**Product**
The bare airframe of a 5-inch freestyle FPV quadcopter. It is sold as a kit without motors, electronics, camera or battery.

**Who needs it**
Pilots who fly acrobatics, crash often and repair in the field.

**Must fit**
- Four 22xx or 23xx motors: M3 holes on 16 to 19 mm circles, shaft clip 6 mm across and 2 mm proud. Their M3 x 8 screws must enter the motor by 2 to 3 mm.
- 127 mm propellers, at least 5 mm clear of each other and of the frame.
- Flight boards on 30.5 or 20 mm M3 squares, with 13 mm of height from the underside of the lowest board.
- A 22 mm wide camera on M2 side screws, with tilt set by hand.

**Targets**
- Size without propellers: within 190 mm long, 230 wide and 45 high.
- Mass with all hardware: 110 g at most.
- Thrust: 15 N per motor.
- Hard landing: 100 N up on one motor mount, with no lasting bend.
- Payload on top, battery and action camera: 0.35 kg. It presses with 30 N at full thrust, and must survive a 100 g crash.
- Arms ring no lower than 100 Hz with 36 g of motor and propeller.

**Use and service**
- Outdoors, in damp grass and grit.
- One broken corner must not scrap the rest of the frame.
- One key size for every frame screw.

**Business**
- 2,000 frames a year, middle price.
- We have CNC routers, mills, lathes, a laser cutter, a press brake, printers and finishing drums. Suppliers do anodising, moulding, casting and hardware.
- Structural parts are made in house. We don't cut carbon or glass fibre.

The designer's answer:

**What the loads ask**

Flight is the mild case: 15 N at each motor, and 30 N from the payload on top. Crashes set the sizes. A 100 N knock on one motor mount bends an arm and tries to prise it out of the hub. At 100 g, the payload presses with 0.35 x 981 = 340 N. Mass works against all of this, so material has to stay only where a load or a seat needs it.

**Where the motors go**

I take a 220 mm motor diagonal, with the arms at 51° to the nose. The motors then sit at 69.2 mm fore and aft and 85.5 mm to each side. Propellers clear each other by 138.4 - 127 = 11.4 mm along the body and by 44 mm across it. The nearest part of the body is 15.4 mm from the centre line, which leaves 85.5 - 63.5 - 15.4 = 6.6 mm.

The alternative is a square X. At the same diagonal its motors are only 77.8 mm out, so the propellers reach to 14.3 mm from the centre line and hit the front posts. Spread until they clear by 5 mm, the square X grows to about 199 mm long, over the 190 limit.

**Separate arms in a sandwich**

A one-piece bottom plate with arms would need the fewest screws, but one broken arm would scrap it. I clamp four separate arms between a base plate and a small brace, both 2 mm thick. Each arm has one M3 screw of its own, on the 30.5 mm board square, and a fifth screw closes the centre.

One screw alone lets an arm swing. A second screw per arm would cure that, but adds four screws and four nuts to a frame that is short of grams. Instead, each root is a square corner whose two flanks bear on its neighbours, with 0.04 mm of play. Flat flanks could still slide if all four arms swung together, so two arms carry a tooth and the other two a matching notch. The tooth's flanks lie at 45°, so an arm still draws straight out.

A 100 N knock 110 mm from the centre pulls on the arm's screw with about 100 x 108 / 19.5 = 550 N, taking the root's end as the pivot. Tightened to 0.5 N m, the screw clamps with roughly 0.5 / (0.2 x 0.003) = 830 N. The joint stays closed unless torque scatter and settling cost a third of that, which has to be measured.

**Arm section and material**

Carbon sheet would be the natural choice for weight, but the shop doesn't cut it. Phenolic sheet, even as a solid arm, would see about 155 MPa at the brace's edge and break near 100. I choose aluminium 7075-T6, which yields at about 500 MPa.

The arm is 5.5 mm thick, which puts an M3 x 8 motor screw 2.5 mm into the motor. Four solid arms would add about 34 g, so each is a channel, open below, with a 0.8 mm top skin. The weakest section is about 50 mm from the motor: 100 N x 50 mm / 17.8 mm³ = 280 MPa. 6061-T6, at about 275 MPa, would already yield there. Thrust lifts the motor by 15 x 79³ / (3 x 72,000 x 70) = 0.5 mm.

The closed face is on top, where the motor wires run, and 1 mm chamfers spare their insulation. The pad keeps its full thickness under the motor screw heads.

**Boards on the clamp screws**

The four arm screws are M3 x 25 and run on upward to carry the boards. Above each outer nut come a silicone ring, a knurled thumb nut and a second ring. Squeezing the lower ring by 0.5 mm keeps the thumb nut set, and the upper ring cushions the board. This saves a second set of mounts, at a price in service.

Posts 32 mm long leave 15 mm from the upper ring to the top plate. The 20 mm pattern has its own holes through brace, arms and base.

**Camera and battery**

Two upright plates stand 22 mm apart behind the nose and hold the camera by its side screws. They carry nothing else, so they are 1.5 mm phenolic laminate at half the weight of aluminium. Tabs in slots hold them without screws. Their shoulders are 31.9 mm apart, so the top plate seats on the posts and not on them.

A strap can pass through 2 mm recesses in their upper or lower edges, and lies in shallow notches in the sides of top or base.

Laid straight on the top plate, the battery would press on the four middle screw heads, which would stand 1.65 mm proud and could pierce a cell in a crash. So these screws clamp two phenolic bars across the plate, 3 mm thick and 10 mm wide, and their heads sink 0.55 mm below the bars' upper face. Half of the crash's 340 N bends a bar to about 170 x 25.8 / 8 / 15 = 37 MPa, where phenolic breaks near 100.

The strap notches lie ahead of both bars, and a strap there alone would tip the battery off the rear one. So the battery's strap goes round the top plate between the bars. At 2 mm thick it leaves 15 - 2 = 13 mm for the boards.

**Making the plates**

At 2,000 frames a year, dies for seven flat shapes would be slow to pay back, and most stamped blanks would still need their hollows cut. Routing needs only programs. Base and top have every hollow underneath, so each is finished in one set-up. The arms are turned over once, because the motor's clip pocket is on top and the channel below. Tumbling breaks the edges, and the aluminium is then anodised black.

**Bought hardware**

- Eight knurled M3 posts and sixteen M3 x 8 screws in 7075. Steel screws would weigh 6.6 g more.
- Four M3 x 25 screws in 7075, and one M3 x 10 in steel for the centre.
- Five hardened press nuts. Each gives 3 mm of thread, where a tapped brace would give 2.
- Four thumb nuts and eight silicone rings.

All frame screws take a 2 mm key.

**Wiring**

Motor wires run along the arms and in through the open sides. Plate windows take cable ties, and the rear bay is free for radio gear.

**Assembly and changing an arm**

1. Press the nuts into the brace.
2. Hold one long screw up through the base, drop its arm over it, add the brace and drive the screw. Start the centre screw.
3. Slide in each further arm and fit its screw, then tighten all five.
4. Add rings, thumb nuts, posts and camera plates, then the top plate, the battery bars and the screws that hold both.

To change an arm, lift off the boards, remove that corner's thumb nut and long screw, ease the other clamp screws and pull the arm outward.

**Check against the brief**

- Propeller clearance: met, 6.6 mm at the tightest place against 5.
- Size: met, 168 x 205 x 40.7 mm from the lower screw heads to the top of the battery bars, within 190 x 230 x 45.
- Mass: missed. My estimate is 116 g against 110, with 2.4 g of battery bars. Aluminium costs this, even hollowed. Before release the frame must lose 6 g and still carry its loads. How much of it arms, plates and posts can each give up has to be worked out.
- Motor fit: met. Slots cover 16 to 19 mm, and the clip pocket is 7 mm across and 2.5 deep for a clip of 6 and 2. The screws enter by 2.5 mm, within 2 to 3.
- Board fit: met for both squares. Height isn't shown: the 30.5 mm one has 15 mm, but under the battery strap just the 13 asked, with nothing left for tolerances. The posts must grow a little. Boards on the 20 mm square need the buyer's own screws.
- Camera: width met at 22 mm. Tilt is held by screw friction, to be tested.
- Thrust, 15 N: to be tested. The arm sees about 42 MPa; I estimate 100 at most in the hub.
- 100 N knock: to be tested. The arm sees 280 MPa; I estimate 300 in the base, or 400 if the clamp loses its friction.
- Payload: 30 N in flight and the 100 g crash are both to be tested. In the crash I estimate 37 MPa in the battery bars, and 350 in the top plate if the whole load fell on its middle.
- Arm frequency: to be tested, estimated at 125 Hz.
- Damp and grit: to be tested.
- Repair: not shown. A broken arm is changed and the other three stay in place, but I estimate more stress in the base than in the arm, so the same crash may bend the base. The base must be strengthened round the hub, or the arm made the weaker part.
- One key: met, 2 mm.
- Price: not costed. Machining time and hardware have to be priced.

Weak spots remain. The boards must come off before an arm can, and a stack over 9 mm high needs the top plate off first, because the screws stand 6 mm into the 15 mm of room. The top plate has only 0.9 mm of metal outside its middle post holes, and must widen there if the crash test tears it. Its four outer screw heads stand 1.65 mm proud, and in a 100 g crash they could pierce a cell and set it alight. That stays open until they are sunk or capped too. The kit's leaflet must also tell the pilot to lay the battery on both bars, to strap it down between them and to end it short of these heads, which begin 68 mm ahead of the centre and 63 mm behind it. Before release the bars must be crash-tested with a battery on them. The model doesn't have the lighter parts yet: it still carries the excess mass.

design.py (build123d, millimetres) builds the pieces and their assembly, and ends with product, the parts list, where each made piece names the folder of its shop programs. Its other words: bodies: what moves as one, the first standing still; joins: how the copies of a body hold; joints: a tree, each at 0 in the pose drawn; after: joints that move first; holds_by: the pair that keeps a setting, or hand, or load; lifted: off the floor for this move; order: each copy with the way it comes from, and how far; show: about six seconds of the product at work; comes_out: pulls right out; carries: the load of its use; yearly: how many are made in a year; spec: the ratings, loads, sizes and flows of such a product; tools: tool points with their payload.

FILE: design.py
"""Airframe of a 5-inch freestyle FPV quadcopter, as it is sold: without motors, boards or camera. The nose is +x."""
from build123d import *


# Sheets
PLATE_T = 2
ARM_T = 5.5
CAMERA_T = 1.5
SHEET = "aluminium 7075-T6"
LAMINATE = "phenolic laminate"
SKIN = 0.8  # left over every hollow; tumbling breaks all edges, which are drawn sharp

# Layout
WHEELBASE = 220
ARM_ANGLE = 51  # from the nose to a motor
STACK_PITCH = 30.5  # standard 30.5 x 30.5 M3 flight stack
MINI_PITCH = 20  # standard 20 x 20 flight stack
POST_PAIRS = [(71, 12.4), (25.5, 12.9), (-26, 12.9), (-66.5, 9.8)]
CAMERA_GAP = 22  # standard mini FPV camera

# Bought hardware
THREAD_D, THREAD_PITCH = 3, 0.5  # M3
HEAD_D, HEAD_H, HEAD_RIM, HEAD_TOP_D = 5.7, 1.65, 0.25, 2.6  # ISO 7380 M3
SOCKET_AF, SOCKET_DEPTH = 2, 1.1
TIP_CHAMFER = 0.35
POST_SCREW_L = 8
CENTRE_SCREW_L = 10
SPOT_FACE_D, SPOT_FACE_DEPTH = 6.2, 1  # under the base, so that the centre screw ends flush with its nut
STACK_SCREW_L = 25
NUT_D, NUT_H = 5.6, 1.5  # hardened M3 press nut
NUT_HOLE, NUT_SHANK_H = 4.2, 1.5
NUT_SHANK_D = NUT_HOLE + 0.05  # drawn plain; its knurl is 4.7 over the teeth, which cut into the brace
RING_BORE, RING_CORD = 3, 2  # silicone O-ring
RING_SQUEEZE = 0.5  # of the lower ring, which keeps the collar set; it is drawn round, into nut and collar
SCREW_HOLE = 3.2  # M3 clearance
CLAMP_HOLE = 3.1  # close M3 clearance, which locates the arms
MOUTH_CHAMFER = 0.3  # lead-in of tapped holes, clamp holes and arm roots

# Bought standoffs and thumb nuts
POST_H, POST_D, POST_WAIST_D = 32, 6, 5
POST_KNURL_L, POST_TAPER_L = 5, 1.5
POST_THREAD_L = 7.5  # at each end of a bore that runs right through
COLLAR_H, COLLAR_D, COLLAR_WAIST_D, COLLAR_COVE_R = 4.5, 6, 4.8, 1.5
KNURL_TEETH, KNURL_DEPTH = 20, 0.1
DIAMOND_W, DIAMOND_L, DIAMOND_ROWS = 0.9, 1.8, 4
DIAMOND_H, DIAMOND_TAPER = 0.14, 70
TURNED_CHAMFER = 0.2

# Heights above the floor; the frame stands on its lower screw heads
BASE_Z = HEAD_H
DECK_Z = BASE_Z + PLATE_T
BRACE_Z = DECK_Z + ARM_T
NUT_Z = BRACE_Z + PLATE_T
LOWER_RING_Z = NUT_Z + NUT_H + (RING_CORD - RING_SQUEEZE) / 2
COLLAR_Z = NUT_Z + NUT_H + RING_CORD - RING_SQUEEZE
UPPER_RING_Z = COLLAR_Z + COLLAR_H + RING_CORD / 2
TOP_Z = DECK_Z + POST_H

# Outlines are lists of corners: (x, y, corner radius). A symmetric one gives its left half only.
# Arm, about the motor axis with x toward the tip
MOTOR_R = WHEELBASE / 2
ARM_SKEW = 1  # of the arm's centre line to the diagonal
ARM_HALF = [(29, 0, 5.2), (12.5, 6.6, 20), (7.5, 10.1, 2), (0, 9.1, 25), (-7.6, 10.9, 2), (-15.5, 4.7, 17), (-113, 5.9, 0)]
ARM_CHAMFER = 1  # on both faces
MOTOR_SPAN = (16, 19)  # standard 16 to 19 mm M3 pattern of 22xx and 23xx motors
MOTOR_SLOT_W, MOTOR_SLOT_ANGLE = 3.1, 45
POCKET_D, POCKET_DEPTH = 7, 2.5  # clears the motor's shaft and clip
TIP_HOLE_HALF = [(16.3, 0, 2.4), (11.9, 4, 3.8), (6.9, 0, 2.1)]
# Underside of an arm. 15 N of thrust lift the motor 0.5 mm; with motor and propeller it rings at 125 Hz, and twists at 150.
# 100 N on the pad give about 300 MPa in arm and base, and 200 in the brace
CHANNEL_HALF = [(-4.4, 2.4, 2.2), (-7.5, 2.9, 3), (-10.8, 6.7, 2.2), (-15.2, 3.4, 9), (-50, 3.4, 50), (-85.5, 2.4, 2.2)]
ROOT_HOLLOW = [(-92, 3.5, 2.2), (-107, 3.5, 2.2), (-102, -3.5, 2.2), (-92, -3.5, 2.2)]
PAD_CROSS_L, PAD_CROSS_W = 14.6, 5.4  # between the heads of the standard M3 x 8 motor screws, which bear on the arm's full thickness
# The root is a square corner. Its flat flanks stop one arm from swinging; a tooth on each left-hand arm,
# in a notch of the right-hand one, stops all four from swinging together
ROOT_PLAY = 0.04
TOOTH_X, TOOTH_H, TOOTH_R = 5.2, 2.2, 1.4  # its flanks lie at 45 degrees, so that either arm still draws out
ROOT_NOTCH_D = 3.5  # the four roots close round the centre screw, clear of its thread
ROOT_DRAW = (CLAMP_HOLE - THREAD_D) / 2  # the stack screw's hole lies this far outward, so that the screw keeps the root home

# Top plate
STRAP_NOTCH = [(58.5, 15.4, 1), (57.3, 14.3, 1), (41.8, 14.3, 1), (40.6, 15.4, 1)]
TOP_HALF = [(59.6, 9, 8), (74.2, 9, 3.1), (74.2, 15.4, 3.1), *STRAP_NOTCH, (-26, 15.5, 50), (-70, 12.9, 3.1), (-70, 6.7, 2.8), (-63.5, 5.9, 10), (-55.6, 0, 1.5)]
CROSS_WINDOW_QUARTER = [(9.2, 0, 4), (14.4, 9.8, 0.9), (5.2, 9.8, 1.5), (1.7, 4.6, 2)]

# Battery bars, which lie across the top plate at the middle posts and sink their screw heads
BAR_PAIRS = POST_PAIRS[1:3]
BAR_L, BAR_W, BAR_T, BAR_CORNER_R = 35, 10, 3, 2
BAR_CHAMFER = 1  # on the upper face, where the battery rests

# Truss windows, alike in top and base
REAR_SIDE_WINDOW = [(-63, 9, 1.5), (-49.6, 0.9, 5), (-30.6, 12.2, 1.4)]
REAR_DIAMOND_HALF = [(-19.6, 0, 4), (-26.6, 8.7, 4.5), (-41.2, 0, 1.5)]
FRONT_SIDE_WINDOW = [(39.7, 7.3, 1.5), (48, 2, 5), (62.5, 10.3, 1.4), (44.5, 10.3, 4)]
FRONT_DIAMOND_HALF = [(41.7, 0, 1.5), (28.6, 7.7, 4), (22.4, 0, 4)]

# Brace, and the lobes of the base that lie under it
LOBE_TIP = [(24.2, 20.4, 2), (17, 26.6, 2)]
SIDE_BAY = (0, 10.2, 20.5)
BRACE_QUARTER = [(8.8, 0, 17.5), *LOBE_TIP, SIDE_BAY]
BRACE_CHAMFER = 0.5
CENTRE_WINDOW = [(0, 8.8, 0.9), (8, 15.9, 0.9), (-8, 15.9, 0.9)]

# Base plate
BASE_HALF = [(73.8, 0, 16), (79.3, 15.4, 4), *STRAP_NOTCH, (31, 17.8, 25), (17, 27, 2), SIDE_BAY, (-17, 27, 2), (-28, 16, 15), (-50, 13.7, 100),
             (-69.7, 12.9, 3.3), (-70, 7.4, 2), (-75.4, 3.4, 2.5)]
NOSE_WINDOW_HALF = [(70.4, 7.3, 1), (57.5, 0, 1.2)]
TAIL_WINDOW_HALF = [(-54.5, 0, 1.2), (-64.4, 6.4, 1.2), (-66.8, 0, 12)]

# Hollows in the undersides of top and base; the outer rails, the hub and all seats stay solid.
# 340 N, the payload at 100 g, would give 350 MPa if all of it fell on the middle of the top plate; the battery bars take it to the posts
TRUSS_HOLLOW_HALVES = [
    [(-42.9, 0, 2.3), (-29.3, 8.1, 1.4), (-29.3, 13, 1.4), (-34.4, 13, 1.4), (-34.4, 9, 2), (-49.5, 0, 1.4)],
    [(-10.1, 0, 3.2), (-16.5, 12, 1.4), (-22.8, 12, 1.4), (-25.2, 8.3, 1.4), (-18.5, 0, 4.8)],
    [(10.1, 0, 3.2), (16.5, 12, 1.4), (22, 12, 1.4), (26.8, 6.8, 1.4), (21.3, 0, 4.8)],
    [(43.4, 0, 2.3), (27.6, 9.3, 1.4), (36.5, 9.3, 1), (36.5, 13, 1.4), (40, 13, 1.4), (40, 6.1, 2), (48, 1, 5.8), (57.8, 6.6, 1.4)],
]
TONGUE_HOLLOW = [(1.3, 5.5, 1.4), (5.6, 12, 1.4), (-5.6, 12, 1.4), (-1.3, 5.5, 1.4)]
TAIL_HOLLOW_HALF = [(-67.6, 0, 13), (-65.2, 6.6, 1.4), (-69.1, 6.6, 1.4), (-74.5, 2.8, 1.7)]

# Camera plate, about its middle with y up
CAMERA_X = (POST_PAIRS[0][0] + POST_PAIRS[1][0]) / 2
CAMERA_Y = (CAMERA_GAP + CAMERA_T) / 2
CAMERA_L = 39
TAB_L, TAB_LEAD_IN = 6, 0.3
TAB_PLAY = 0.2  # along and across the slots, which take the sheet as it is sold; a plate stands on its shoulders
SLOT_FUNNEL, SLOT_CORNER_R = 0.9, 0.5  # chamfer under the top plate's slots, which gathers tabs that are 1 mm off
CAMERA_H = POST_H - 0.1  # over the shoulders, so that the top plate seats on the posts
TAB_X = (CAMERA_L - TAB_L) / 2
RELIEF_D, RELIEF_INSET = 0.8, 0.15  # drilled in the corners that a cutter leaves round
STRAP_L, STRAP_DEPTH, STRAP_R = 18, 2, 1
CAMERA_FRONT_EDGE = [(CAMERA_L / 2, -12.5, 3), (13, 7.6, 4), (CAMERA_L / 2, 10.2, 1)]
CAMERA_REAR_EDGE = [(-CAMERA_L / 2, 11, 3), (-12.6, -7.3, 4), (-CAMERA_L / 2, -11.6, 1.5)]
CAMERA_WINDOWS = [[(-10.3, 8.8, 1.2), (-3.6, -1.2, 3.5), (4.2, 3.6, 4), (5.2, 8.8, 2)], [(-1.6, -8.8, 1), (9.8, -8.8, 1), (3.2, -2.6, 2.5)]]
CAMERA_SLOT_W = 2.2  # M2 camera screws
CAMERA_SLOTS = [(8.7, 3.6, 4.2, 25), (11.4, -1.5, 4, 25), (-11, -2, 4, 25)]  # x, y, length, angle
CAMERA_TILT_SLOT = [(-11.2, -7.5), (-8.3, -6.8), (-5.7, -5)]  # three points of its arc


def left_and_right(half):
    """The whole outline from its left half."""
    return half + [(x, -y, r) for x, y, r in reversed(half) if y]


def fore_and_aft(quarter):
    """The whole outline from its front left quarter."""
    return left_and_right(quarter + [(-x, y, r) for x, y, r in reversed(quarter) if x])


def pair(corners):
    """A window on the left, and its twin on the right."""
    return [corners, [(x, -y, r) for x, y, r in reversed(corners)]]


def square(pitch):
    """The holes of a board pattern, anticlockwise from the front left."""
    return [(i * pitch / 2, j * pitch / 2) for i, j in ((1, 1), (-1, 1), (-1, -1), (1, -1))]


def profile(corners):
    """A flat face with straight sides and rounded corners."""
    with BuildSketch() as sketch:
        with BuildLine():
            FilletPolyline([c[:2] for c in corners], radius=[c[2] for c in corners], close=True)
        make_face()
    return sketch.sketch


POSTS = [(x, side * y) for x, y in POST_PAIRS for side in (1, -1)]
STACK = square(STACK_PITCH)
MINI_STACK = square(MINI_PITCH)
ARM_HEADINGS = [ARM_ANGLE, 180 - ARM_ANGLE, ARM_ANGLE - 180, -ARM_ANGLE]
TAB_SLOTS = [(CAMERA_X + end * TAB_X, side * CAMERA_Y) for end in (1, -1) for side in (1, -1)]
SLOT_L, SLOT_W = TAB_L + TAB_PLAY, CAMERA_T + TAB_PLAY
TAB_RELIEFS = [(i * (CAMERA_L / 2 - TAB_L - RELIEF_INSET), j * (CAMERA_H / 2 + RELIEF_INSET)) for i in (1, -1) for j in (1, -1)]
TRUSS_WINDOWS = [*pair(REAR_SIDE_WINDOW), left_and_right(REAR_DIAMOND_HALF), left_and_right(FRONT_DIAMOND_HALF), *pair(FRONT_SIDE_WINDOW)]
TOP_WINDOWS = [*TRUSS_WINDOWS, fore_and_aft(CROSS_WINDOW_QUARTER)]
BASE_WINDOWS = [*TRUSS_WINDOWS, *pair(CENTRE_WINDOW), left_and_right(NOSE_WINDOW_HALF), left_and_right(TAIL_WINDOW_HALF)]
TRUSS_HOLLOWS = [left_and_right(half) for half in TRUSS_HOLLOW_HALVES]
TOP_HOLLOWS = [*TRUSS_HOLLOWS, *pair(TONGUE_HOLLOW)]
BASE_HOLLOWS = [*TRUSS_HOLLOWS, left_and_right(TAIL_HOLLOW_HALF)]

# An arm is drawn from the frame's centre, with x along the diagonal to its motor.
MOTOR_PLACE = Location((MOTOR_R, 0), ARM_SKEW)
FRAME_IN_ARM = Location((0, 0), -ARM_ANGLE)
ARM_HOLES = [tuple(place.position)[:2] for place in (Pos(ROOT_DRAW, 0) * FRAME_IN_ARM * Pos(STACK[0]), FRAME_IN_ARM * Pos(MINI_STACK[0]))]
ARM_HOLLOWS = [left_and_right(CHANNEL_HALF), ROOT_HOLLOW]
PAD_HOLLOW_DEPTH = ARM_T - POCKET_DEPTH - SKIN


def camera_outline():
    """The camera plate's corners: a tab at each end of top and bottom, and a strap passage between them."""
    end, tab, seat, tip = CAMERA_L / 2, CAMERA_L / 2 - TAB_L, CAMERA_H / 2, CAMERA_H / 2 + PLATE_T
    front = [(end, tip - TAB_LEAD_IN, 0), (end - TAB_LEAD_IN, tip, 0), (tab + TAB_LEAD_IN, tip, 0), (tab, tip - TAB_LEAD_IN, 0), (tab, seat, 0),
             (STRAP_L / 2, seat, 0), (STRAP_L / 2, seat - STRAP_DEPTH, STRAP_R)]
    top = front + [(-x, y, r) for x, y, r in reversed(front)]
    return CAMERA_FRONT_EDGE + top + CAMERA_REAR_EDGE + [(-x, -y, r) for x, y, r in top]


def root_outline(tooth):
    """The quarter of the frame that the front left arm may fill. A negative tooth is a notch."""
    flank = ROOT_PLAY / 2
    key = [(TOOTH_X - TOOTH_H, flank, TOOTH_R), (TOOTH_X, flank - tooth, TOOTH_R), (TOOTH_X + TOOTH_H, flank, TOOTH_R)]
    return [(flank, flank, 0), *key, (WHEELBASE, flank, 0), (flank, WHEELBASE, 0)]


def pad_cross():
    """The hollow under a motor pad, about the motor axis."""
    with BuildSketch() as cross:
        SlotOverall(PAD_CROSS_L, PAD_CROSS_W)
        SlotOverall(PAD_CROSS_L, PAD_CROSS_W, rotation=90)
    return cross.sketch


def arm_body(tooth):
    """An arm as it lies at the front left."""
    with BuildPart() as root:
        with BuildSketch():
            with Locations(FRAME_IN_ARM):
                add(profile(root_outline(tooth)))
            Circle(ROOT_NOTCH_D / 2, mode=Mode.SUBTRACT)
        extrude(amount=ARM_T)
        chamfer(root.edges().filter_by(Plane.XY), MOUTH_CHAMFER)
    with BuildPart() as arm:
        with BuildSketch():
            with Locations(MOTOR_PLACE):
                add(profile(left_and_right(ARM_HALF)))
        extrude(amount=ARM_T)
        chamfer(arm.edges().filter_by(Plane.XY), ARM_CHAMFER)
        add(root.part, mode=Mode.INTERSECT)
        with BuildSketch():
            with Locations(MOTOR_PLACE):
                add(profile(left_and_right(TIP_HOLE_HALF)))
                with PolarLocations(sum(MOTOR_SPAN) / 4, 4, MOTOR_SLOT_ANGLE):
                    SlotCenterToCenter((MOTOR_SPAN[1] - MOTOR_SPAN[0]) / 2, MOTOR_SLOT_W)
        extrude(amount=ARM_T, mode=Mode.SUBTRACT)
        with Locations((MOTOR_R, 0, ARM_T)):
            Hole(POCKET_D / 2, POCKET_DEPTH)
        with BuildSketch():
            with Locations(MOTOR_PLACE):
                for hollow in ARM_HOLLOWS:
                    add(profile(hollow))
        extrude(amount=ARM_T - SKIN, mode=Mode.SUBTRACT)
        extrude(MOTOR_PLACE * pad_cross(), amount=PAD_HOLLOW_DEPTH, mode=Mode.SUBTRACT)
        with Locations(ARM_HOLES):
            Hole(CLAMP_HOLE / 2)
        # The stack screw comes from below, where its hole has a lead-in
        with Locations(Location((*ARM_HOLES[0], 0), (180, 0, 0))):
            CounterSinkHole(CLAMP_HOLE / 2, CLAMP_HOLE / 2 + MOUTH_CHAMFER, counter_sink_angle=90)
    return arm.part


def make_left_hand_arm():
    return arm_body(TOOTH_H)


def make_right_hand_arm():
    with BuildPart() as arm:
        add(arm_body(-TOOTH_H))
        mirror(about=Plane.XZ, mode=Mode.REPLACE)
    return arm.part


def slot_reliefs():
    return [(x + i * (SLOT_L / 2 - RELIEF_INSET), y + j * (SLOT_W / 2 - RELIEF_INSET)) for x, y in TAB_SLOTS for i in (1, -1) for j in (1, -1)]


def tab_slots():
    """The four slots that hold the camera plates, with their corner reliefs."""
    with BuildSketch() as slots:
        with Locations(TAB_SLOTS):
            Rectangle(SLOT_L, SLOT_W)
        with Locations(slot_reliefs()):
            Circle(RELIEF_D / 2)
    return slots.sketch


def make_base_plate():
    with BuildPart() as plate:
        with BuildSketch():
            add(profile(left_and_right(BASE_HALF)))
            for window in BASE_WINDOWS:
                add(profile(window), mode=Mode.SUBTRACT)
        extrude(amount=PLATE_T)
        with BuildSketch():
            for hollow in BASE_HOLLOWS:
                add(profile(hollow))
        extrude(amount=PLATE_T - SKIN, mode=Mode.SUBTRACT)
        extrude(tab_slots(), amount=PLATE_T, mode=Mode.SUBTRACT)
        with Locations(POSTS):
            Hole(SCREW_HOLE / 2)
        with Locations(STACK + MINI_STACK):
            Hole(CLAMP_HOLE / 2)
        with Locations(Rot(180, 0, 0)):
            CounterBoreHole(CLAMP_HOLE / 2, SPOT_FACE_D / 2, SPOT_FACE_DEPTH)
    return plate.part


def make_top_plate():
    with BuildPart() as plate:
        with BuildSketch():
            add(profile(left_and_right(TOP_HALF)))
            for window in TOP_WINDOWS:
                add(profile(window), mode=Mode.SUBTRACT)
        extrude(amount=PLATE_T)
        with BuildSketch():
            for hollow in TOP_HOLLOWS:
                add(profile(hollow))
        extrude(amount=PLATE_T - SKIN, mode=Mode.SUBTRACT)
        with BuildSketch():
            with Locations(TAB_SLOTS):
                RectangleRounded(SLOT_L + 2 * SLOT_FUNNEL, SLOT_W + 2 * SLOT_FUNNEL, SLOT_CORNER_R + SLOT_FUNNEL)
        extrude(amount=SLOT_FUNNEL, taper=45, mode=Mode.SUBTRACT)
        extrude(tab_slots(), amount=PLATE_T, mode=Mode.SUBTRACT)
        with Locations(POSTS):
            Hole(SCREW_HOLE / 2)
    return plate.part


def make_brace():
    with BuildPart() as brace:
        extrude(profile(fore_and_aft(BRACE_QUARTER)), amount=PLATE_T)
        chamfer(brace.edges().group_by(Axis.Z)[-1], BRACE_CHAMFER)
        with BuildSketch():
            for window in pair(CENTRE_WINDOW):
                add(profile(window))
        extrude(amount=PLATE_T, mode=Mode.SUBTRACT)
        with Locations((0, 0), *STACK):
            Hole(NUT_HOLE / 2)
        with Locations(MINI_STACK):
            Hole(CLAMP_HOLE / 2)
    return brace.part


def make_camera_plate():
    with BuildPart() as plate:
        with BuildSketch():
            add(profile(camera_outline()))
            for window in CAMERA_WINDOWS:
                add(profile(window), mode=Mode.SUBTRACT)
            for x, y, length, angle in CAMERA_SLOTS:
                with Locations((x, y)):
                    SlotOverall(length, CAMERA_SLOT_W, rotation=angle, mode=Mode.SUBTRACT)
            SlotArc(Edge.make_three_point_arc(*CAMERA_TILT_SLOT), CAMERA_SLOT_W, mode=Mode.SUBTRACT)
        extrude(amount=CAMERA_T)
        # The lower tabs are bevelled, to enter the base's slots
        chamfer(plate.edges().group_by(Axis.Z)[-1].group_by(Axis.Y)[0], TAB_LEAD_IN)
        with Locations(TAB_RELIEFS):
            Hole(RELIEF_D / 2)
    return plate.part


def make_battery_bar():
    """A rest for the battery, with a sunk seat for the heads of two post screws."""
    y = BAR_PAIRS[0][1]
    with BuildPart() as bar:
        with BuildSketch():
            RectangleRounded(BAR_W, BAR_L, BAR_CORNER_R)
        extrude(amount=BAR_T)
        chamfer(bar.edges().group_by(Axis.Z)[-1], BAR_CHAMFER)
        with Locations((0, y, BAR_T), (0, -y, BAR_T)):
            CounterBoreHole(SCREW_HOLE / 2, SPOT_FACE_D / 2, BAR_T - SKIN)
    return bar.part


def knurl_diamond():
    """One pyramid of a post's knurl, which points along +x; its foot lies inside the post."""
    with BuildPart() as diamond:
        with BuildSketch(Plane.YZ.offset(POST_D / 2 - DIAMOND_H)):
            Polygon((DIAMOND_W / 2, 0), (0, DIAMOND_L / 2), (-DIAMOND_W / 2, 0), (0, -DIAMOND_L / 2), align=None)
        extrude(amount=DIAMOND_H, taper=DIAMOND_TAPER)
    return diamond.part


def make_post():
    """A waisted standoff, diamond-knurled and tapped M3 at both ends."""
    r, waist, neck = POST_D / 2 - KNURL_DEPTH, POST_WAIST_D / 2, POST_KNURL_L + POST_TAPER_L
    diamond = knurl_diamond()
    with BuildPart() as post:
        with BuildSketch(Plane.XZ):
            Polygon((0, 0), (r, 0), (r, POST_KNURL_L), (waist, neck), (waist, POST_H - neck), (r, POST_H - POST_KNURL_L), (r, POST_H), (0, POST_H), align=None)
        revolve(axis=Axis.Z)
        rims = post.edges().filter_by(GeomType.CIRCLE).sort_by(Axis.Z)
        chamfer([rims[0], rims[-1]], TURNED_CHAMFER)
        with Locations(Location((0, 0, 0), (180, 0, 0)), Location((0, 0, POST_H))):
            CounterSinkHole(THREAD_D / 2, THREAD_D / 2 + MOUTH_CHAMFER, POST_THREAD_L, 90)
        Hole((THREAD_D - THREAD_PITCH) / 2)
        rows = [Location((0, 0, middle + (row - (DIAMOND_ROWS - 1) / 2) * DIAMOND_L / 2), (row + 0.5) * 180 / KNURL_TEETH)
                for middle in (POST_KNURL_L / 2, POST_H - POST_KNURL_L / 2) for row in range(DIAMOND_ROWS)]
        with Locations(rows), PolarLocations(0, KNURL_TEETH):
            add(diamond)
    return post.part


def make_collar():
    """A thumb nut with two straight-knurled rims, tapped M3."""
    with BuildPart() as collar:
        with BuildSketch(Plane.XZ):
            Rectangle(COLLAR_D / 2, COLLAR_H, align=Align.MIN)
            with Locations((COLLAR_WAIST_D / 2 + COLLAR_COVE_R, COLLAR_H / 2)):
                Circle(COLLAR_COVE_R, mode=Mode.SUBTRACT)
        revolve(axis=Axis.Z)
        rims = collar.edges().filter_by(Plane.XY).sort_by(Axis.Z)
        chamfer([rims[0], rims[-1]], TURNED_CHAMFER)
        with Locations(Location((0, 0, 0), (180, 0, 0)), Location((0, 0, COLLAR_H))):
            CounterSinkHole(THREAD_D / 2, THREAD_D / 2 + MOUTH_CHAMFER, COLLAR_H, 90)
        with BuildSketch():
            with PolarLocations(COLLAR_D / 2 - KNURL_DEPTH, KNURL_TEETH):
                Polygon((0, 0), (KNURL_DEPTH, -DIAMOND_W / 2), (KNURL_DEPTH, DIAMOND_W / 2), align=None)
        extrude(amount=COLLAR_H, mode=Mode.SUBTRACT)
    return collar.part


def make_button_screw(length):
    with BuildPart() as screw:
        with BuildSketch(Plane.XZ):
            with BuildLine():
                r = THREAD_D / 2
                Polyline((HEAD_TOP_D / 2, HEAD_H), (0, HEAD_H), (0, -length), (r - TIP_CHAMFER, -length), (r, TIP_CHAMFER - length), (r, 0), (HEAD_D / 2, 0), (HEAD_D / 2, HEAD_RIM))
                RadiusArc((HEAD_TOP_D / 2, HEAD_H), (HEAD_D / 2, HEAD_RIM), HEAD_D / 2)
            make_face()
        revolve(axis=Axis.Z)
        with BuildSketch(Plane.XY.offset(HEAD_H)):
            RegularPolygon(SOCKET_AF / 2, 6, major_radius=False)
        extrude(amount=-SOCKET_DEPTH, mode=Mode.SUBTRACT)
    return screw.part


def make_press_nut():
    with BuildPart() as nut:
        Cylinder(NUT_D / 2, NUT_H, align=(Align.CENTER, Align.CENTER, Align.MIN))
        Cylinder(NUT_SHANK_D / 2, NUT_SHANK_H, align=(Align.CENTER, Align.CENTER, Align.MAX))
        Hole(THREAD_D / 2)
    return nut.part


def make_damping_ring():
    with BuildPart() as ring:
        Torus((RING_BORE + RING_CORD) / 2, RING_CORD / 2)
    return ring.part


if __name__ == "__main__":
    left_hand_arm, right_hand_arm, camera_plate = make_left_hand_arm(), make_right_hand_arm(), make_camera_plate()
    battery_bar = make_battery_bar()
    post, collar, nut, ring = make_post(), make_collar(), make_press_nut(), make_damping_ring()
    post_screw, stack_screw = make_button_screw(POST_SCREW_L), make_button_screw(STACK_SCREW_L)
    head_down = (180, 0, 0)
    assembly = Compound(children=[
        Location((0, 0, BASE_Z)) * make_base_plate(),  # Base plate-1
        *[Location((0, 0, DECK_Z), heading) * left_hand_arm for heading in ARM_HEADINGS[0::2]],  # Left-hand arm
        *[Location((0, 0, DECK_Z), heading) * right_hand_arm for heading in ARM_HEADINGS[1::2]],  # Right-hand arm
        Location((0, 0, BRACE_Z)) * make_brace(),  # Brace-1
        *[Location((x, y, NUT_Z)) * nut for x, y in [*STACK, (0, 0)]],  # Press nut
        Location((0, 0, BASE_Z + SPOT_FACE_DEPTH), head_down) * make_button_screw(CENTRE_SCREW_L),  # Centre screw-1
        *[Location((x, y, BASE_Z), head_down) * stack_screw for x, y in STACK],  # Stack screw
        *[Location((x, y, z)) * ring for z in (LOWER_RING_Z, UPPER_RING_Z) for x, y in STACK],  # Damping ring
        *[Location((x, y, COLLAR_Z)) * collar for x, y in STACK],  # Collar
        *[Location((x, y, DECK_Z)) * post for x, y in POSTS],  # Post
        *[Location((x, y, BASE_Z), head_down) * post_screw for x, y in POSTS],  # Post screw
        *[Location((CAMERA_X, side * CAMERA_Y + CAMERA_T / 2, DECK_Z + CAMERA_H / 2), (90, 0, 0)) * camera_plate for side in (1, -1)],  # Camera plate
        Location((0, 0, TOP_Z)) * make_top_plate(),  # Top plate-1
        *[Location((x, 0, TOP_Z + PLATE_T)) * battery_bar for x, _ in BAR_PAIRS],  # Battery bar
        *[Location((x, y, TOP_Z + PLATE_T + (SKIN if (x, abs(y)) in BAR_PAIRS else 0))) * post_screw for x, y in POSTS],  # Post screw
    ])


def copies(name, first, last):
    return [f"{name}-{n}" for n in range(first, last + 1)]


def m3(start, end):
    return {"male": False, "d": THREAD_D, "pitch": THREAD_PITCH, "from": [0, 0, start], "to": [0, 0, end]}


ARMS = ["Left-hand arm-1", "Right-hand arm-1", "Left-hand arm-2", "Right-hand arm-2"]
UP, DOWN = [0, 0, 1], [0, 0, -1]
BLACK, BLUE = "#353338 anodised aluminium", "#0f9bf0 anodised aluminium"

THRUST = 15  # newtons, of one 2306 motor with a 5-inch propeller
KNOCK = 100  # newtons, on one motor pad in a hard landing
PAYLOAD = 0.35
TOP_LOAD = 30  # newtons, of that payload at full thrust

# The frame has no driven axis: motors, boards, wiring and battery are the buyer's. A hand changes one arm at a time:
# the collar runs off its screw, the screw leaves its press nut, the centre screw is eased, and the arm draws out of the clamp.
# All four corners do this; only the front right one has joints, and its neighbours' screws are eased as well
COLLAR_OFF = 360 * (BASE_Z + STACK_SCREW_L - COLLAR_Z) / THREAD_PITCH
SCREW_OUT = 360 * STACK_SCREW_L / THREAD_PITCH
CENTRE_EASED, CENTRE_OUT = 180, 360 * (CENTRE_SCREW_L + SPOT_FACE_DEPTH) / THREAD_PITCH
ARM_OUT = 40
OUTWARD = [Vector(1, 0, 0).rotate(Axis.Z, heading) for heading in ARM_HEADINGS]

product = {
    "name": "5-inch freestyle FPV quadcopter frame",
    "yearly": 2000,
    "pieces": {
        "Base plate": {"folder": "base_plate", "material": SHEET, "finish": BLACK},
        "Top plate": {"folder": "top_plate", "material": SHEET, "finish": BLACK},
        "Brace": {"folder": "brace", "material": SHEET, "finish": BLACK},
        "Camera plate": {"folder": "camera_plate", "material": LAMINATE, "finish": "#353338 plastic"},
        "Battery bar": {"folder": "battery_bar", "material": LAMINATE, "finish": "#353338 plastic"},
        "Left-hand arm": {"folder": "left_hand_arm", "material": SHEET, "finish": BLACK},
        "Right-hand arm": {"folder": "right_hand_arm", "material": SHEET, "finish": BLACK},
        "Post": {"bought": f"knurled round standoff M3 x {POST_H}, female both ends", "material": "aluminium 6061-T6", "finish": BLUE,
                 "threads": [m3(0, POST_THREAD_L), m3(POST_H, POST_H - POST_THREAD_L)]},
        "Collar": {"bought": f"knurled thumb nut M3 x {COLLAR_H}", "material": "aluminium 6061-T6", "finish": BLUE, "threads": [m3(0, COLLAR_H)]},
        "Stack screw": {"bought": f"ISO7380 M3x{STACK_SCREW_L}", "material": "aluminium 7075-T6", "finish": BLUE},
        "Post screw": {"bought": f"ISO7380 M3x{POST_SCREW_L}", "material": "aluminium 7075-T6", "finish": BLACK},
        "Centre screw": {"bought": f"ISO7380 M3x{CENTRE_SCREW_L}", "finish": "blackened steel"},
        "Press nut": {"bought": "broaching nut M3, hardened, with knurled shank", "material": "steel", "finish": "zinc steel", "grams": 0.3, "threads": [m3(NUT_H, -NUT_SHANK_H)]},
        "Damping ring": {"bought": f"ORING {RING_BORE}x{RING_CORD}", "material": "silicone", "finish": "#b8402a rubber"},
    },
    "bodies": {"frame": ["Base plate-1"], "collar": ["Collar-4", "Damping ring-8"], "stack screw": ["Stack screw-4"], "centre screw": ["Centre screw-1"], "arm": [ARMS[3]]},
    "joints": [
        {"name": "collar", "type": "screw", "on": "stack screw", "moves": "collar", "at": [*STACK[3], COLLAR_Z], "axis": UP, "pitch": THREAD_PITCH,
         "range": [0, COLLAR_OFF], "comes_out": True, "holds_by": ["Collar-4", "Damping ring-4"]},
        {"name": "stack screw", "type": "screw", "on": "frame", "moves": "stack screw", "at": [*STACK[3], NUT_Z], "axis": DOWN, "pitch": THREAD_PITCH,
         "range": [0, SCREW_OUT], "after": {"collar": COLLAR_OFF}, "comes_out": True, "lifted": True},
        {"name": "centre screw", "type": "screw", "on": "frame", "moves": "centre screw", "at": [0, 0, NUT_Z], "axis": DOWN, "pitch": THREAD_PITCH,
         "range": [0, CENTRE_OUT], "comes_out": True, "lifted": True},
        {"name": "arm", "type": "slide", "on": "frame", "moves": "arm", "at": [*STACK[3], DECK_Z + ARM_T / 2], "axis": OUTWARD[3],
         "range": [0, ARM_OUT], "after": {"collar": COLLAR_OFF, "stack screw": SCREW_OUT, "centre screw": CENTRE_EASED},
         "comes_out": True, "holds_by": ["Stack screw-4", ARMS[3]]},
    ],
    "joins": [[nut, "Brace-1", "press"] for nut in copies("Press nut", 1, 5)],
    # Every screw goes in with removable threadlocker, steel ones at 0.8 N m and aluminium ones at 0.5; no join says so
    "order": [
        {"put": ["Base plate-1"]},
        # The driver holds the first screw up through the base as a pilot: an arm drops over it, and it is then driven into the brace.
        {"put": ["Stack screw-1"], "from": DOWN, "travel": 30},
        {"put": [ARMS[0]], "from": UP, "travel": 30},
        {"group": "brace with nuts", "steps": [{"put": ["Brace-1"]}, {"put": copies("Press nut", 1, 5), "from": UP, "travel": 5}]},
        {"put": ["@brace with nuts"], "from": UP, "travel": 25},
        {"put": ["Centre screw-1"], "from": DOWN, "travel": 15},
        # With these screws half a turn loose, each further arm slides in against its neighbours and gets its screw; then all five are tightened.
        *[step for n in (1, 2, 3) for step in ({"put": [ARMS[n]], "from": OUTWARD[n], "travel": ARM_OUT},
                                               {"put": [f"Stack screw-{n + 1}"], "from": DOWN, "travel": 30})],
        {"put": copies("Damping ring", 1, 4), "from": UP, "travel": 20},
        {"put": copies("Collar", 1, 4), "from": UP, "travel": 20},
        {"put": copies("Damping ring", 5, 8), "from": UP, "travel": 15},
        *[step for n in range(1, 9) for step in ({"put": [f"Post-{n}"], "from": UP, "travel": 30}, {"put": [f"Post screw-{n}"], "from": DOWN, "travel": 12})],
        {"put": copies("Camera plate", 1, 2), "from": UP, "travel": 40},
        {"put": ["Top plate-1"], "from": UP, "travel": 15},
        {"put": copies("Battery bar", 1, 2), "from": UP, "travel": 15},
        {"put": copies("Post screw", 9, 16), "from": UP, "travel": 12},
    ],
    "show": [
        {"move": {"collar": COLLAR_OFF}, "seconds": 0.8},
        {"move": {"stack screw": SCREW_OUT, "centre screw": CENTRE_EASED}, "seconds": 0.8},
        {"move": {"arm": ARM_OUT}, "seconds": 1.4},
        {"move": {"arm": 0}, "seconds": 1.4},
        {"move": {"stack screw": 0, "centre screw": 0}, "seconds": 0.8},
        {"move": {"collar": 0}, "seconds": 0.8},
    ],
    "tools": [{"on": "Top plate-1", "at": [0, 0, TOP_Z + PLATE_T], "payload_kg": PAYLOAD}],
    "carries": [{"on": ["Top plate-1"], "newtons": TOP_LOAD}],
    "spec": {
        "grams": 116,
        "size": [168, 205, 40.7],
        "mates": [["Brace-1", f"holes {STACK_PITCH}"], ["Brace-1", f"holes {MINI_PITCH}"]],
        "loads": [{"on": arm, "newtons": force, "way": UP, "at": way * MOTOR_R + (0, 0, BRACE_Z)} for force in (THRUST, KNOCK) for arm, way in zip(ARMS, OUTWARD)],
    },
}
